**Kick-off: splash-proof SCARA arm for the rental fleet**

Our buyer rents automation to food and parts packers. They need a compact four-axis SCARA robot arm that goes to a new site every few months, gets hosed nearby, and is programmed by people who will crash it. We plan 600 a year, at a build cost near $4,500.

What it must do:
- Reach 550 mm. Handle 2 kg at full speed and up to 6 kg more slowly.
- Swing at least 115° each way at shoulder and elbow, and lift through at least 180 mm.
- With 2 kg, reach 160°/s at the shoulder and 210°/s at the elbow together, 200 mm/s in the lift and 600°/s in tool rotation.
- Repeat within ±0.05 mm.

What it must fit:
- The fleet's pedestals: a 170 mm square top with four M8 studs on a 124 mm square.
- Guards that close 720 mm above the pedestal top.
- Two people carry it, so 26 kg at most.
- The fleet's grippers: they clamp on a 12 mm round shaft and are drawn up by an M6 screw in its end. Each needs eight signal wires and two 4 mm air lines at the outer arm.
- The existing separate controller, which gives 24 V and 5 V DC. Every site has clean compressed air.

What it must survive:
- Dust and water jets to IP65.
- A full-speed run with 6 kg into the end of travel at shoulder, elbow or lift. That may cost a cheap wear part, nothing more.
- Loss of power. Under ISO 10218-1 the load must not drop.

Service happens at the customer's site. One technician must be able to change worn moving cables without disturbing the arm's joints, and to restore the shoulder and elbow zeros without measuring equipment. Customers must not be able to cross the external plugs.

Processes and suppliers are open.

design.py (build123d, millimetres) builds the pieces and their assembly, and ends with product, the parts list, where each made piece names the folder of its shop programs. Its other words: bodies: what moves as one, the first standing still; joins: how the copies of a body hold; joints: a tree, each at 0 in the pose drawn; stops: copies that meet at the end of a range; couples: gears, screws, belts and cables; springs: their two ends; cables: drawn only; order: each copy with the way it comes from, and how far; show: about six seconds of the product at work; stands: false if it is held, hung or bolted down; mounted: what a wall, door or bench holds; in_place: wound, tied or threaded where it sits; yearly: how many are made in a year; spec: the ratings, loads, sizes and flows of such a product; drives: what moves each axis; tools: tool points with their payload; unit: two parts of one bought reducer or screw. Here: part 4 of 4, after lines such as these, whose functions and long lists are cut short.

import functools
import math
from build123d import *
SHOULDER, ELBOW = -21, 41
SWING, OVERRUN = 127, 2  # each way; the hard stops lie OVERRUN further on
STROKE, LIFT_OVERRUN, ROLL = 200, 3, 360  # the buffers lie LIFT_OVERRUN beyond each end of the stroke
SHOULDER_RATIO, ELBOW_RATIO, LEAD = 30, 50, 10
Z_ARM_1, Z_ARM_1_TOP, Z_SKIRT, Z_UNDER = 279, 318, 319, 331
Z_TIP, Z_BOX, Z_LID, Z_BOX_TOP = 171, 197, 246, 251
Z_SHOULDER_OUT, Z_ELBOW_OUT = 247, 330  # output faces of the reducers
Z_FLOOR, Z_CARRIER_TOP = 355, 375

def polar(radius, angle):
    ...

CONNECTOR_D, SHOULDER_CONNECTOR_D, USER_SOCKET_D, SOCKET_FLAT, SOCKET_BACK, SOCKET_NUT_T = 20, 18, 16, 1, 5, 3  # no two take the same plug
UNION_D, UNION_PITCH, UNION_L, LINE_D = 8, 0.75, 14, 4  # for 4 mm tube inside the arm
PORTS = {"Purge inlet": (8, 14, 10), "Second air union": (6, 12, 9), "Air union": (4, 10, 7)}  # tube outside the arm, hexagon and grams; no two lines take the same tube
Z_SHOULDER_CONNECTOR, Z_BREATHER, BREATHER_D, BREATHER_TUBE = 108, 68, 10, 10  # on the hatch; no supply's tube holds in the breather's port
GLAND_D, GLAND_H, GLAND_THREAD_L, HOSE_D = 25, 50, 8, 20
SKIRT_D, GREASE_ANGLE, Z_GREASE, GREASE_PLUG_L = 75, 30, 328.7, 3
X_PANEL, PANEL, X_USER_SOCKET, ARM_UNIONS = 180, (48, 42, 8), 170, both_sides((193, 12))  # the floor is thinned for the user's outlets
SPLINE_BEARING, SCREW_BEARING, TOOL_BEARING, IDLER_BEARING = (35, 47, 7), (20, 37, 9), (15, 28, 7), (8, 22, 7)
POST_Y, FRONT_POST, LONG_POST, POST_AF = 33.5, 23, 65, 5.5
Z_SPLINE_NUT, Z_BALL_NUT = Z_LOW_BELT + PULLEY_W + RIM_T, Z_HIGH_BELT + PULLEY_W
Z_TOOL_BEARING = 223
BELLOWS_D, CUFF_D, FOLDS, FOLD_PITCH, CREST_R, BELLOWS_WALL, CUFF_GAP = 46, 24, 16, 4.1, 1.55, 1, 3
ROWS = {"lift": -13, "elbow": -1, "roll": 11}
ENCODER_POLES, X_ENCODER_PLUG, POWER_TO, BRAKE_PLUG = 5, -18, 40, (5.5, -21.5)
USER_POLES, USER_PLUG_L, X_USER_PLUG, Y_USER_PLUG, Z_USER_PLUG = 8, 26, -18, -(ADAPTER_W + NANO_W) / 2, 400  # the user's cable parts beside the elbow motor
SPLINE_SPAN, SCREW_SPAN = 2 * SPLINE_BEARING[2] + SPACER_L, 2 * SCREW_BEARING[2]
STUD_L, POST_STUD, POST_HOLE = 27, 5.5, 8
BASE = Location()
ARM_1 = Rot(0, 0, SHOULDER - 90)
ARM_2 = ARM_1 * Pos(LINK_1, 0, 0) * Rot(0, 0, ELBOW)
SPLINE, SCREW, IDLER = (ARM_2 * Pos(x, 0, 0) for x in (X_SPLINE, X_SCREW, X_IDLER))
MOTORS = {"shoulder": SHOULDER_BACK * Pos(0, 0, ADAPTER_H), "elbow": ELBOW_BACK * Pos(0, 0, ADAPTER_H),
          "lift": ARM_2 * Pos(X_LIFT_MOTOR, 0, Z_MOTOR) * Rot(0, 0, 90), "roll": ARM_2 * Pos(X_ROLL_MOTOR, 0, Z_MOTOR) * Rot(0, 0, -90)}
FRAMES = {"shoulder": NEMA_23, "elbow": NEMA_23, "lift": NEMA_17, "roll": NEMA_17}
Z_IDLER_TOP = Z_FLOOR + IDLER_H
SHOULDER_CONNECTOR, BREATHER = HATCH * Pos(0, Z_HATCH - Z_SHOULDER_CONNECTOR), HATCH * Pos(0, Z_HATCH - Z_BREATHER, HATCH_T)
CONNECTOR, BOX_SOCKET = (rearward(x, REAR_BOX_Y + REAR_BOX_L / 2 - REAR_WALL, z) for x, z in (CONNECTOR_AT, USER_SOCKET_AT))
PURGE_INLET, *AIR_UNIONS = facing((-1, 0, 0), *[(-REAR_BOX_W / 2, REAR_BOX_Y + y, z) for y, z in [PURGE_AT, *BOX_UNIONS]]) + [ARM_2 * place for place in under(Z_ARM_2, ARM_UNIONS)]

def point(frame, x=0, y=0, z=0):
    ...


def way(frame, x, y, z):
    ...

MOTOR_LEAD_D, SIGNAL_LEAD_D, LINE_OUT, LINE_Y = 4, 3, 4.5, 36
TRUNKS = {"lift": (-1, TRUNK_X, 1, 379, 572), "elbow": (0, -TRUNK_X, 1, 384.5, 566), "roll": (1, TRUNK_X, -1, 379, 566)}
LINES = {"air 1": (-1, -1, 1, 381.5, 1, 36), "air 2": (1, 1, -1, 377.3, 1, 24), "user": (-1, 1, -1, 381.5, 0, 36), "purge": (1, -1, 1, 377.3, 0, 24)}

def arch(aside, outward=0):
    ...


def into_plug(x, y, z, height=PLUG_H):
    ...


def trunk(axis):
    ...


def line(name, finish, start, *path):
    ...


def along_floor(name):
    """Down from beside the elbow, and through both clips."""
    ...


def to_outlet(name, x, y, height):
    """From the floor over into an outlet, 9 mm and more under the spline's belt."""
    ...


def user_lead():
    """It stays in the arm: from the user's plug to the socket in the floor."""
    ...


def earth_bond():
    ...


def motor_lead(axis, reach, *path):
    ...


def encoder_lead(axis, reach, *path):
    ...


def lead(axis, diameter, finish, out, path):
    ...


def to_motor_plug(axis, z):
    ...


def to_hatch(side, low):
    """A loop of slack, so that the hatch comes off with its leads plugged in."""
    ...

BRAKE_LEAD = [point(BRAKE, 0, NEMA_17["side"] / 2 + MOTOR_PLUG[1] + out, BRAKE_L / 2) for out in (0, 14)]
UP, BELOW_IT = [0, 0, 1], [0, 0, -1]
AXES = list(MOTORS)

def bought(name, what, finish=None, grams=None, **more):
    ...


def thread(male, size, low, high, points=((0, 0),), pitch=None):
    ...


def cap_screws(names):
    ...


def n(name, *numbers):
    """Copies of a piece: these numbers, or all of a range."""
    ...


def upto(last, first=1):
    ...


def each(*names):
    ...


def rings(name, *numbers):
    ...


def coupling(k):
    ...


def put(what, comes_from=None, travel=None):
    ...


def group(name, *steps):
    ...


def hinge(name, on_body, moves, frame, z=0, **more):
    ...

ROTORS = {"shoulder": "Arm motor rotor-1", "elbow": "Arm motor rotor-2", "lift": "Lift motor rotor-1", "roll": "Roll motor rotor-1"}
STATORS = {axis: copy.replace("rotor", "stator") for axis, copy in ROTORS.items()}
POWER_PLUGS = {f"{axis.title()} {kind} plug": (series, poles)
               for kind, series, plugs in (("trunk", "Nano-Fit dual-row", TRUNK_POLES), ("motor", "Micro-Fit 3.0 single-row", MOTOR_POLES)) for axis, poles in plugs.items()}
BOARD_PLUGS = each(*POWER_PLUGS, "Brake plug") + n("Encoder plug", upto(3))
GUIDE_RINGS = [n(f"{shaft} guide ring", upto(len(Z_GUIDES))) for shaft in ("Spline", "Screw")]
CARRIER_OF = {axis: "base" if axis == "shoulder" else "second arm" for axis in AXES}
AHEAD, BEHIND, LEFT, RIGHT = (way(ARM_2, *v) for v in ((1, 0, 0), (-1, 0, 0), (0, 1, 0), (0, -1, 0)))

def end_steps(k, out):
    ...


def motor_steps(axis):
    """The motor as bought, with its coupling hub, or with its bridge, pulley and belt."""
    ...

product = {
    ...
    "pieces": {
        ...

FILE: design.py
        **{k: v for name, (tube, _, grams) in PORTS.items()
           for k, v in bought(name, f"push-in bulkhead union M8 x 0.75 for {tube} mm tube outside and {LINE_D} mm inside, with sealing ring", "nickel", grams,
                              threads=thread(True, UNION_D, 0, -UNION_L, pitch=UNION_PITCH)).items()},
        **bought("Breather", f"push-in exhaust check valve M10 x 1 for {BREATHER_TUBE} mm tube, opens at 0.02 bar", "nickel", 17, threads=thread(True, BREATHER_D, 0, -6, pitch=1)),
        **bought("Tube clip", "P-clip for two 4 mm tubes", "white plastic", 0.4, material="PA6"),
        **bought("Earth tab", "toothed earth tab M5 with 6.3 blade, and its push-on receptacle", "zinc steel", 1.5, material="brass C260"),
        **bought("Bond lug", "crimped ring terminal M4, 1.5 mm2", "zinc steel", 0.7, material="copper"),
        **bought("Toothed washer", "serrated lock washer DIN 6798 A M4", "stainless steel", 0.15), **bought("Earth washer", "ISO7089 M4"),
        **bought("Motor tie", "cable tie 4.5 x 280", "black plastic", 1.6, material="PA6"), **bought("Bundle tie", "cable tie 4.5 x 120", "black plastic", 0.4, material="PA6"),
        **{k: v for name, (series, poles) in POWER_PLUGS.items() for k, v in bought(name, f"Molex {series} header and plug, {poles} poles, 5 A", "black plastic", round(0.3 * poles, 1)).items()},
        **bought("User plug", f"Molex Nano-Fit dual-row plug and socket, wire to wire, {USER_POLES} poles, 5 A", "black plastic", 2.5),
        **bought("Encoder plug", f"JST XH header and plug, {ENCODER_POLES} poles, 3 A", "white plastic", 1), **bought("Brake plug", "JST XH header and plug, 2 poles, 3 A", "white plastic", 0.5),
        **{k: v for name, length in (("Front", FRONT_POST), ("Long", LONG_POST))
           for k, v in bought(f"{name} post", f"hexagon spacer M3 x {length}, male and female", "zinc steel", length / 5, material="steel",
                              threads=thread(True, 3, 0, -POST_STUD) + thread(False, 3, length, length - POST_HOLE)).items()},
        # The standoffs are self-clinching, with a head that is not drawn; the studs are M8 x 40, and go 13 deep into the bench
        **bought("Standoff", "STANDOFF M3x8"), **bought("Anchor stud", "ROD M8x27"), **bought("Anchor nut", "ISO4032 M8"), **bought("Anchor washer", "ISO7089 M8"),
        **bought("Anchor spring washer", "spring lock washer DIN 7980 M8", "zinc steel", 1.5), **bought("Stop washer screw", "ISO7380 M6x12"), **bought("Stop washer", "large washer 6.4 x 20 x 2", "zinc steel", 4.4),
        **bought("Idler washer", "ISO7089 M4"), **bought("Bearing washer", "large washer ISO 7093 M3", "zinc steel", 0.35), **bought("Bridge washer", "ISO7089 M4"),
        **bought("Seal washer", "bonded seal washer M3", "black rubber", 0.2), **bought("Bolt seal washer", "bonded seal washer M5", "black rubber", 0.3),
        **bought("Box lid screw", "ISO10642 M3x10"),
        **bought("Pulley set screw", "ISO4026 M3x4"), **bought("Grease plug", f"ISO4026 M4x{GREASE_PLUG_L}"), **bought("Box set screw", "ISO4026 M5x16"),
        **cap_screws({"Foot screw": "M5x25", "Collar screw": "M5x50", "Shoulder stop screw": "M8x12", "Shoulder reducer screw": "M5x30", "Arm motor screw": "M4x12",
                      "Rear box screw": "M5x25", "Lid screw": "M3x10", "Shoulder screw": "M6x75", "Shoulder block screw": "M5x20", "Elbow block screw": "M5x25",
                      "Elbow screw": "M5x45", "Elbow reducer screw": "M4x30", "Elbow stop screw": "M8x12", "End screw": "M3x10", "Carrier screw": "M5x16",
                      "Retainer screw": "M3x8", "Spline nut screw": "M4x14", "Ball nut screw": "M3x25", "Flange screw": "M2.5x6", "Screw end bolt": "M5x20",
                      "Idler screw": "M4x12", "Bearing screw": "M3x6", "Bridge screw": "M4x12", "Belt motor screw": "M3x8", "Hatch screw": "M3x10",
                      "Clip screw": "M4x6", "Earth screw": "M4x8", "Bracket screw": "M4x8", "Board screw": "M3x6", "Cover screw": "M3x10"}),
    },
    "bodies": {
        "base": each("Foot plate"),
        "first arm": each("Shoulder reducer output", "Shoulder hub", "First arm", "Shoulder stop", "Elbow stop", "Elbow hub", "Elbow reducer output", "Shoulder O-ring", "Elbow O-ring") + n("Dowel", 3, 6, 7, 8)
        + n("Shoulder screw", upto(6)) + n("Elbow screw", upto(6)) + n("Shoulder block screw", 1, 2) + n("Elbow block screw", 1, 2) + n("Stop pad", upto(4)),
        "second arm": each("Second arm", "Elbow reducer housing", "Elbow adapter", "Elbow housing", "Elbow seal", "Nut carrier", "Rod seal", "Outer spacer", "Idler housing",
                           "Lift motor stator", "Roll motor stator", "Brake case", "Lift encoder", "Roll encoder", "Lift belt", "Spline belt", "Roll belt", "Stop bridge",
                           "Striker plate", "Carrier buffer", "Grease plug", "Bond lug", "User plug", "Harness bracket", "Junction board", "Motor tie", "Cover gasket", "Cover")
        + [copy for name, count in {"Elbow reducer screw": 8, "Elbow stop screw": 2, "End gasket": 2, "End plate": 2, "End screw": 8, "Carrier screw": 4, "Bearing retainer": 2,
                                    "Retainer screw": 6, "Spline bearing outer ring": 2, "Lift bearing outer ring": 2, "Idler bearing outer ring": 2, "Bellows flange": 2,
                                    "Flange screw": 8, "Bellows": 2, "Bellows clamp": 2, "Idler washer": 4, "Idler screw": 4, "Bearing washer": 2, "Bearing screw": 2, "Front post": 2,
                                    "Long post": 2, "Motor bridge": 2, "Bridge washer": 12, "Bridge screw": 12, "Belt motor screw": 8, "Bracket screw": 2, "Standoff": 4,
                                    "Board screw": 4, "Seal washer": 6, "Cover screw": 6, "Tube clip": 4, "Clip screw": 4, "Rod bush": 2}.items() for copy in n(name, upto(count))]
        + BOARD_PLUGS + n("User socket", 2) + n("User socket nut", 2) + n("Air union", 2) + n("Second air union", 2) + n("Earth screw", 2) + n("Toothed washer", 2)
        + GUIDE_RINGS[0] + GUIDE_RINGS[1]
        + n("Arm motor stator", 2) + n("Arm encoder", 2) + n("Arm motor screw", upto(8, 5)) + n("Dowel", 4, 5, 9) + n("Hose gland", 2),
        "slide": each("Lower box", "Box lid", "Ball screw", "Buffer", "Stop washer", "Stop washer screw", "Stop sleeve", "Tool seal", "Bolt seal washer", "Screw end bolt", "Box set screw", "Guide rod")
        + n("Box lid screw", upto(4)) + n("Tool bearing outer ring", 1, 2) + n("Bellows flange", 3, 4) + n("Flange screw", upto(16, 9)) + n("Bellows clamp", 3, 4),
        "tool shaft": each("Spline shaft", "Thrust ring", "Tool locknut") + n("Tool bearing inner ring", 1, 2),
        "spline drive": each("Spline sleeve", "Inner spacer", "Spline locknut", "Spline pulley", "Belt flange", "Spline nut") + n("Spline bearing inner ring", 1, 2) + n("Spline nut screw", upto(4)),
        "lift drive": each("Lift sleeve", "Lift locknut", "Lift pulley", "Ball nut") + n("Lift bearing inner ring", 1, 2) + n("Ball nut screw", upto(4)),
        "idler": each("Idler shaft", "Idler pinion", "Idler wheel") + n("Idler bearing inner ring", 1, 2) + n("Pulley set screw", 3, 4),
        **{f"{axis} rotor": [ROTORS[axis]] + more for axis, more in {
            "shoulder": each("Shoulder wave generator") + coupling(1), "elbow": each("Elbow wave generator") + coupling(2),
            "lift": each("Lift motor pulley", "Pulley set screw", "Brake disc"), "roll": each("Roll motor pulley") + n("Pulley set screw", 2)}.items()},
    },
    # Screws, set screws, locknuts and fittings go in with thread locker, which also seals their threads. The faces of the elbow housing, the nut carrier,
    # the box lid and the bellows flanges are wetted with flange sealant. Neither is listed as a join
    "joins": [
        *[[copy, seat, "press"] for copy, seat in (("Shoulder seal-1", "Collar-1"), ("Elbow seal-1", "Elbow housing-1"), ("Tool seal-1", "Lower box-1"), ("Rod seal-1", "Nut carrier-1"),
                                                   ("Dowel-1", "Foot plate-1"), ("Dowel-2", "Column-1"), ("Dowel-3", "Shoulder hub-1"),
                                                   ("Dowel-4", "Nut carrier-1"), ("Dowel-5", "Nut carrier-1"), ("Dowel-6", "Shoulder hub-1"), ("Dowel-7", "Elbow hub-1"), ("Dowel-8", "Elbow hub-1"),
                                                   ("Dowel-9", "Elbow housing-1"), ("Rod bush-1", "Nut carrier-1"), ("Rod bush-2", "Nut carrier-1"))],
        *[[copy, "Harness bracket-1", "press"] for copy in n("Standoff", upto(4))],
        *[[copy, f"{axis} stop-1", "glue"] for axis, pads in (("Shoulder", (1, 2)), ("Elbow", (3, 4))) for copy in n("Stop pad", *pads)],
        ["Guide rod-1", "Lower box-1", "glue"], ["Stop sleeve-1", "Ball screw-1", "glue"], ["Buffer-1", "Ball screw-1", "press"], ["Carrier buffer-1", "Nut carrier-1", "glue"],
        *[[f"{end} coupling hub-{k}", shaft, "clamp"] for k, axis in ((1, "shoulder"), (2, "elbow")) for end, shaft in (("Motor", ROTORS[axis]), ("Reducer", f"{axis.title()} wave generator-1"))],
        ["Motor tie-1", "Arm motor stator-2", "tie"], ["Motor tie-1", "User plug-1", "tie"],
        # Only the headers are soldered, and their plugs pull out
        *[[copy, "Junction board-1", "solder"] for copy in BOARD_PLUGS],
        *[[f"Bellows-{k}", f"{part}-{k}", "crimp"] for k in (1, 2) for part in ("Bellows clamp", "Bellows flange")],
    ],
    "joints": [
        hinge("shoulder", "base", "first arm", BASE, Z_SHOULDER_OUT - 8, range=[-SWING - SHOULDER, SWING - SHOULDER]),
        hinge("elbow", "first arm", "second arm", ARM_2, Z_ELBOW_OUT + 8, range=[-SWING - ELBOW, SWING - ELBOW]),
        # At the end of the stroke the tip is 29 below the foot: the robot stands on a pedestal, or at the edge of its bench. The controller keeps off both buffers.
        {"name": "lift", "type": "slide", "on": "second arm", "moves": "slide", "at": point(SCREW, z=Z_BALL_NUT), "axis": UP, "range": [-STROKE - LIFT_OVERRUN, LIFT_OVERRUN]},
        hinge("roll", "slide", "tool shaft", SPLINE, Z_TOOL_BEARING + TOOL_BEARING[2], range=[-ROLL, ROLL]),
        hinge("spline drive", "second arm", "spline drive", SPLINE, Z_CARRIER_TOP - SPLINE_SPAN / 2),
        hinge("lift drive", "second arm", "lift drive", SCREW, Z_CARRIER_TOP - SCREW_SPAN / 2),
        hinge("idler", "second arm", "idler", IDLER, Z_IDLER_TOP - IDLER_BEARING[2]),
        *[hinge(f"{axis} rotor", CARRIER_OF[axis], f"{axis} rotor", MOTORS[axis], FRAMES[axis]["length"] / 2) for axis in AXES],
    ],
    "stops": [{"joint": "lift", "at": LIFT_OVERRUN, "between": ["Stop sleeve-1", "Striker plate-1"]}, {"joint": "lift", "at": -STROKE - LIFT_OVERRUN, "between": ["Buffer-1", "Stop bridge-1"]}],
    "couples": [
        {"follows": "shoulder rotor", "drive": "shoulder", "ratio": -SHOULDER_RATIO, "between": ["Shoulder wave generator-1", "Shoulder reducer output-1"], "unit": True},
        {"follows": "elbow rotor", "drive": "elbow", "ratio": ELBOW_RATIO, "between": ["Elbow wave generator-1", "Elbow reducer output-1"], "unit": True},
        {"follows": "lift drive", "drive": "lift", "ratio": -360 / LEAD, "between": ["Ball nut-1", "Ball screw-1"], "unit": True},
        {"follows": "lift rotor", "drive": "lift drive", "between": ["Lift motor pulley-1", "Lift pulley-1"], "belt": "Lift belt-1"},
        # The ball spline is no gear: its nut turns the shaft, and lets it slide
        {"follows": "spline drive", "drive": "roll", "ratio": 1, "between": ["Spline nut-1", "Spline shaft-1"], "unit": True},
        {"follows": "idler", "drive": "spline drive", "between": ["Idler pinion-1", "Spline pulley-1"], "belt": "Spline belt-1"},
        {"follows": "roll rotor", "drive": "idler", "between": ["Roll motor pulley-1", "Idler wheel-1"], "belt": "Roll belt-1"},
    ],
    # On 24 V, after the gearing's losses, the drives give at low, half and full speed: shoulder 57, 46 and 19 N m; elbow 95, 34 and 12 N m; lift 267, 267 and 187 N;
    # roll 3.7 N m at full speed. Peak holds at low speed, rated up to three quarters of the speed; where shoulder and elbow swing together, the controller
    # takes 90% of the speed with 2 kg and 75% with 6 kg. It holds the shoulder and the elbow below their reducers' 50 and 34 N m, and the roll to the 105 N
    # that its last belt bears. The brake holds three times slide and payload.
    "drives": [{"joint": axis, "by": [STATORS[axis], ROTORS[axis]], "rated": rated, "peak": peak, "speed": speed, "brake": axis == "lift"}
               for axis, (rated, peak, speed) in {"shoulder": (24, 48, 180), "elbow": (16, 25, 240), "lift": (150, 240, 240), "roll": (2, 3, 700)}.items()],
    "tools": [{"on": "Spline shaft-1", "at": point(SPLINE, z=Z_TIP), "payload_kg": 6}],
    "springs": [{"copy": f"Bellows-{k}", "from": ["second arm", point(axis, z=Z_UNDER - CUFF_GAP)], "to": ["slide", point(axis, z=Z_BOX_TOP + CUFF_GAP)]} for k, axis in ((1, SPLINE), (2, SCREW))],

    # Rails, all from the separate controller, whose two-channel stop circuit cuts the motor and brake rails:
    #   motors    24 V, one closed-loop driver each: shoulder and elbow up to 4.2 A a phase, lift and roll up to 3 A. The current follows the load:
    #             the lift holds 6 kg with 1 W, and at work about 15 W go through the bridges and the adapter into the second arm
    #   encoders  5 V, 60 mA each, with an RS-485 pair to the driver's encoder input. These four cores lie in a screen, which has a pole of its own
    #             in every plug and a track across the junction board, and is earthed at the controller
    #   brake     24 V, 0.08 A, from the lift driver's brake output; it closes without power; its diode is on the junction board
    #   user      8 cores of 2 A and two 4 mm air tubes, from the rear box to the underside of the second arm
    #   earth     the site's earth lead goes under the M4 screw on the column. A green-and-yellow bond of 1.5 mm2 runs from a tab under one of the rear box's screws,
    #             which is threaded into the column, through the hose to the second arm's deck. These threads and seats are masked when the pieces are anodised
    # The shoulder connector on the hatch takes the shoulder's motor and encoder leads. The connector on the rear box takes one trunk for each of the other axes,
    # through the hose to the junction board; from there a lead goes to each motor, each encoder and the brake. There are no fans or switches.
    # Purge air, 40 l/min from a regulator outside the arm, enters at the rear box and is piped through the hose to the middle of the second arm.
    # From there it flows back round the cables in the hose, and through the rear box and the column,
    # to the breather, whose valve keeps 0.02 to 0.05 bar inside. The bellows draw 29 l/min at most, through the open bearings, so the arm never sucks.
    "cables": [
        {"d": HOSE_D, "finish": "black rubber", "through": arch(0)},
        *[trunk(axis) for axis in TRUNKS],
        line("user", "black plastic", point(BOX_SOCKET, z=-SOCKET_BACK), (X_USER_PLUG, Y_USER_PLUG - 2.5, LINES["user"][3]), (X_USER_PLUG, Y_USER_PLUG, Z_USER_PLUG)), user_lead(),
        *[line(name, "blue plastic", point(union, z=-UNION_L), *to_outlet(name, *at, UNION_L)) for name, union, at in zip(("air 1", "air 2"), AIR_UNIONS[1::-1], ARM_UNIONS)],
        line("purge", "white plastic", point(PURGE_INLET, z=-UNION_L), *along_floor("purge")),
        earth_bond(),
        motor_lead("shoulder", 37, *to_hatch(1, 48)),
        motor_lead("elbow", 64, *to_motor_plug("elbow", 550)),
        motor_lead("lift", 22, (124, -8, 544), *to_motor_plug("lift", 548)),
        motor_lead("roll", 18, (110, 8, 546), *to_motor_plug("roll", 548)),
        encoder_lead("shoulder", 19, *to_hatch(-1, 74)),
        encoder_lead("elbow", 9.5, (-10, -32, 542), *into_plug(X_ENCODER_PLUG, ROWS["elbow"], 542)),
        encoder_lead("lift", 11, (140, 2, 544), (90, 2, 556), (20, -20, 556), *into_plug(X_ENCODER_PLUG, ROWS["lift"], 550)),
        encoder_lead("roll", 11, (98, 15, 553), (20, 21, 553), *into_plug(X_ENCODER_PLUG, ROWS["roll"], 548)),
        lead("lift", SIGNAL_LEAD_D, "red plastic", BRAKE_LEAD, [(132, -15, 538), *into_plug(*BRAKE_PLUG, 538)]),
    ],
    # "wound": the belts are closed loops, laid over their pulleys. Each is tensioned in its slots to its span's frequency on a meter, the spline's belt first.
    # That belt goes over the pinion's flange while the idler is still loose and pushed toward the spline.
    # "opened": the O-rings are stretched over their spigots. The bellows' bands are crimped with the slide lowered, which opens the folds
    # The harness is one tested spare: hose, both glands and the top lid, with the trunks, the user's cable and the bond in it. Its maker threads these before he
    # pots the connector and the box's user socket on them, so neither passes a gland: they go in through the open top of the rear box. At the arm's end it has only
    # four small plugs and a lug, which pass the deck's M25 hole one by one. Through the arm's open rear end each is led up behind the elbow adapter, and its cable
    # is slid round the adapter's corner and pressed down into its place at the side, the lowest first; no screw of the elbow is touched. The air tubes have no fittings;
    # they stay in the arm's clips, and are drawn through the hose on its pull cord. The cables slide in the hose until the bundle tie is on.
    "order": [
        *[motor_steps(axis) for axis in AXES],
        group("stand", put(n("Foot plate")), put(n("Dowel", 1), UP, 20), {"put": n("Column O-ring", 1), "in_place": "opened"}, put(n("Column"), UP, 30),
              put(n("Foot screw", upto(8)), BELOW_IT, 40), put(n("Dowel", 2), UP, 15), *[put(n(name), [0, 1, 0], 15) for name in ("Toothed washer", "Earth washer", "Earth screw")]),
        group("shoulder", put(n("Collar")), put(each("Shoulder reducer housing", "Shoulder reducer output", "Shoulder wave generator"), BELOW_IT, 50), put(n("Reducer coupling hub", 1), BELOW_IT, 25), put(n("Coupling spider", 1), BELOW_IT, 15),
              put(n("Shoulder adapter"), BELOW_IT, 50), put(n("Shoulder reducer screw", upto(8)), BELOW_IT, 70), put(["@shoulder motor"], BELOW_IT, 30),
              put(n("Arm motor screw", upto(4)), BELOW_IT, 110), {"put": n("Column O-ring", 2), "in_place": "opened"}, put(n("Shoulder seal"), UP, 20), put(n("Shoulder stop screw", 1, 2), UP, 20)),
        group("top lid", put(n("Top lid")), put(n("Hose gland", 1), UP, 15), put(n("Gland nut"), BELOW_IT, 15)),
        group("hatch", put(n("Hatch")), put(n("Shoulder connector"), [0, -1, 0], 20), put(each("Shoulder connector nut", "Breather"), [0, 1, 0], 20)),
        group("first arm", put(n("First arm")), put(n("Shoulder stop"), BELOW_IT, 15), put(n("Shoulder block screw", 1, 2), BELOW_IT, 35),
              put(n("Stop pad", 1), way(ARM_1, 0, -1, 0), 25), put(n("Stop pad", 2), way(ARM_1, 0, 1, 0), 25), put(n("Elbow stop"), UP, 15), put(n("Elbow block screw", 1, 2), BELOW_IT, 55),
              put(n("Stop pad", 3), way(ARM_1, 0, 1, 0), 25), put(n("Stop pad", 4), way(ARM_1, 0, -1, 0), 25)),
        group("spline sleeve", put(n("Spline sleeve")), put(rings("Spline", 1), BELOW_IT, 45), put(each("Inner spacer", "Outer spacer"), BELOW_IT, 40),
              put(rings("Spline", 2), BELOW_IT, 20), put(n("Spline locknut"), BELOW_IT, 15)),
        group("lift sleeve", put(n("Lift sleeve")), put(rings("Lift", 1), BELOW_IT, 30), put(rings("Lift", 2), BELOW_IT, 20), put(n("Lift locknut"), BELOW_IT, 15)),
        *[group(f"bellows {k}", put(n("Bellows", k) + GUIDE_RINGS[k - 1]), put(n("Bellows clamp", k), UP, 10), put(n("Bellows clamp", k + 2), BELOW_IT, 10)) for k in (1, 2)],
        group("lower box", put(n("Lower box")), put(rings("Tool", 1), UP, 35), put(rings("Tool", 2), UP, 30), put(n("Box lid"), UP, 20), put(n("Box lid screw", upto(4)), UP, 15),
              put(n("Bellows flange", 3, 4), UP, 10), put(n("Flange screw", upto(16, 9)), UP, 15), put(n("Guide rod"), UP, 25)),
        group("lift unit", put(n("Nut carrier")), put(n("Dowel", 4, 5), UP, 45), put(n("Rod bush", 1), BELOW_IT, 20), put(n("Rod bush", 2), UP, 15), put(n("Rod seal"), BELOW_IT, 10), put(["@spline sleeve"], UP, 45), put(["@lift sleeve"], UP, 45),
              put(n("Bearing retainer", 1), LEFT, 40), put(n("Bearing retainer", 2), RIGHT, 40), put(n("Retainer screw", upto(6)), UP, 30),
              put(n("Spline pulley"), UP, 20), put(n("Belt flange"), UP, 20), put(n("Lift pulley"), UP, 20), put(each("Spline nut", "Spline shaft"), UP, 240), put(n("Spline nut screw", upto(4)), UP, 240),
              put(each("Ball nut", "Ball screw"), UP, 400), put(n("Ball nut screw", upto(4)), UP, 240),
              put(n("Carrier buffer"), BELOW_IT, 180), put(n("Striker plate"), BELOW_IT, 170), put(n("Stop sleeve"), BELOW_IT, 170),
              put(n("Bellows flange", 1, 2), BELOW_IT, 170), put(n("Flange screw", upto(8)), BELOW_IT, 170), put(["@bellows 1"], BELOW_IT, 170), put(["@bellows 2"], BELOW_IT, 170), put(n("Thrust ring"), BELOW_IT, 80),
              put(["@lower box"], BELOW_IT, 380), put(n("Tool locknut"), BELOW_IT, 60), put(n("Tool seal"), BELOW_IT, 40), put(n("Bolt seal washer"), BELOW_IT, 35), put(n("Screw end bolt"), BELOW_IT, 50), put(n("Box set screw"), BEHIND, 30)),
        group("idler", put(n("Idler housing")), put(rings("Idler", 1), UP, 20), put(rings("Idler", 2), UP, 15), put(n("Bearing washer", 1, 2), UP, 10), put(n("Bearing screw", 1, 2), UP, 12),
              put(n("Idler shaft"), BELOW_IT, 65), put(n("Idler pinion"), UP, 45), put(n("Pulley set screw", 3), LEFT, 20)),
        group("elbow housing", put(n("Elbow housing")), put(n("Dowel", 9), UP, 15), put(n("Elbow seal"), BELOW_IT, 15), put(n("Grease plug"), way(ARM_2, *polar(1, GREASE_ANGLE), 0), 40)),
        group("board", put(n("Junction board")), put(BOARD_PLUGS, UP, 10)),
        group("bracket", put(n("Harness bracket")), put(n("Standoff", upto(4)), BELOW_IT, 12)),
        group("second arm", put(n("Second arm")), put(n("User socket", 2), UP, 70), put(n("User socket nut", 2) + n("Air union", 2) + n("Second air union", 2), BELOW_IT, 20),
              put(n("Tube clip", 1, 3), RIGHT, 20), put(n("Tube clip", 2, 4), LEFT, 20), put(n("Clip screw", upto(4)), UP, 60),
              put(each("Elbow reducer housing", "Elbow reducer output", "Elbow wave generator"), UP, 75), put(["@elbow housing"], BELOW_IT, 25),
              put(n("Elbow stop screw", 1, 2), BELOW_IT, 25), put(n("Reducer coupling hub", 2), UP, 35), put(n("Coupling spider", 2), UP, 25), put(n("Elbow adapter"), UP, 45),
              put(n("Elbow reducer screw", upto(8)), UP, 75), put(["@elbow motor"], UP, 30), put(n("Arm motor screw", upto(8, 5)), UP, 110),
              put(["@bracket"], UP, 130), put(n("Bracket screw", 1, 2), AHEAD, 20), put(["@lift unit"], BELOW_IT, 320), put(n("Carrier screw", upto(4)), BELOW_IT, 30),
              put(["@idler"], UP, 50), {"put": n("Spline belt"), "in_place": "wound"}, put(n("Idler washer", upto(4)), UP, 60), put(n("Idler screw", upto(4)), UP, 70),
              put(n("Idler wheel"), UP, 25), put(n("Pulley set screw", 4), LEFT, 20), put(n("Front post", 1, 2) + n("Long post", 1, 2), UP, 20),
              put(["@roll motor"], UP, 130), put(["@lift motor"], UP, 250), put(n("Stop bridge"), UP, 250), put(n("Bridge washer", upto(12)), UP, 10), put(n("Bridge screw", upto(12)), UP, 20),
              put(n("Buffer", 1), UP, 20), put(n("Stop washer"), UP, 15), put(n("Stop washer screw"), UP, 20), put(["@board"], UP, 10), put(n("Board screw", upto(4)), UP, 20), *end_steps(1, AHEAD)),
        put(["@stand"]), put(n("Anchor stud", upto(4)), UP, 35), put(n("Anchor washer", upto(4)), UP, 20), put(n("Anchor spring washer", upto(4)), UP, 20), put(n("Anchor nut", upto(4)), UP, 20),
        put(["@shoulder"], UP, 160), put(n("Collar screw", upto(8)), UP, 60),
        put(n("Hatch gasket"), [0, 1, 0], 15), put(["@hatch"], [0, 1, 0], 20), put(n("Hatch screw", upto(6)), [0, 1, 0], 20),
        put(n("Neck gasket"), [0, 1, 0], 15), put(n("Rear box"), [0, 1, 0], 20), put(n("Earth tab"), UP, 45), put(n("Rear box screw", 1, 2), [0, 1, 0], 80),
        put(each("Purge inlet", "Second air union", "Air union"), [-1, 0, 0], 20),
        group("shoulder hub", put(n("Shoulder hub")), put(n("Shoulder O-ring"), BELOW_IT, 10), put(n("Dowel", 3), UP, 15), put(n("Dowel", 6), BELOW_IT, 15)), put(["@shoulder hub"], UP, 30),
        put(["@first arm"], UP, 30), put(n("Shoulder screw", upto(6)), UP, 90),
        group("elbow hub", put(n("Elbow hub")), put(n("Dowel", 7), BELOW_IT, 15), put(n("Dowel", 8), UP, 15)),
        put(["@elbow hub"], UP, 20), put(n("Elbow O-ring"), UP, 10), put(["@second arm"], UP, 40), put(n("Elbow screw", upto(6)), BELOW_IT, 70),
        # The harness: its end in the rear box, then its end in the arm
        put(n("Lid gasket", 2), UP, 60), *[{"put": n(name), "path": [[0, -22, 0], [0, 0, 60]]} for name in ("Connector", "User socket")], put(each("Connector nut", "User socket nut"), [0, 1, 0], 20),
        put(["@top lid"], UP, 70), put(n("Lid screw", upto(8, 5)), UP, 15),
        put(n("Hose gland", 2), UP, 15), put(n("User plug"), RIGHT, 20), put(n("Toothed washer", 2), UP, 10), put(n("Bond lug"), UP, 10), put(n("Earth screw", 2), UP, 20),
        {"put": n("Motor tie"), "in_place": "tied"}, {"put": n("Bundle tie"), "in_place": "tied"},
        put(n("Lid gasket", 1), BELOW_IT, 10), put(n("Bottom lid"), BELOW_IT, 10), put(n("Lid screw", upto(4)), BELOW_IT, 15), *end_steps(2, BEHIND),
        put(n("Cover gasket"), UP, 250), put(n("Cover"), UP, 260), put(n("Seal washer", upto(6)), UP, 10), put(n("Cover screw", upto(6)), UP, 15),
    ],
    "show": [
        {"move": {"shoulder": -35, "elbow": 15}, "seconds": 0.7}, {"move": {"lift": -120}, "seconds": 0.8}, {"move": {"lift": 0}, "seconds": 0.8},
        {"move": {"shoulder": 95, "elbow": -105, "roll": 360}, "seconds": 1.4}, {"move": {"lift": -120}, "seconds": 0.8}, {"move": {"lift": 0}, "seconds": 0.8},
        {"move": {"shoulder": 0, "elbow": 0, "roll": 0}, "seconds": 1.2},
    ],
    "stands": False, "mounted": n("Foot plate") + n("Anchor stud", upto(4)),
    "spec": {"grams": 23000, "volts": 24, "ip": 65,
             "loads": [{"on": "Spline shaft-1", "newtons": 60, "way": BELOW_IT, "at": point(SPLINE, z=Z_TIP)}], "mates": [["Foot plate-1", "holes 124"], ["Spline shaft-1", "M6"]],
             "flows": [{"of": "air", "bar": 0.05, "in": point(PURGE_INLET, z=10), "out": point(BREATHER, z=10), "bore": 2.5}]},
}
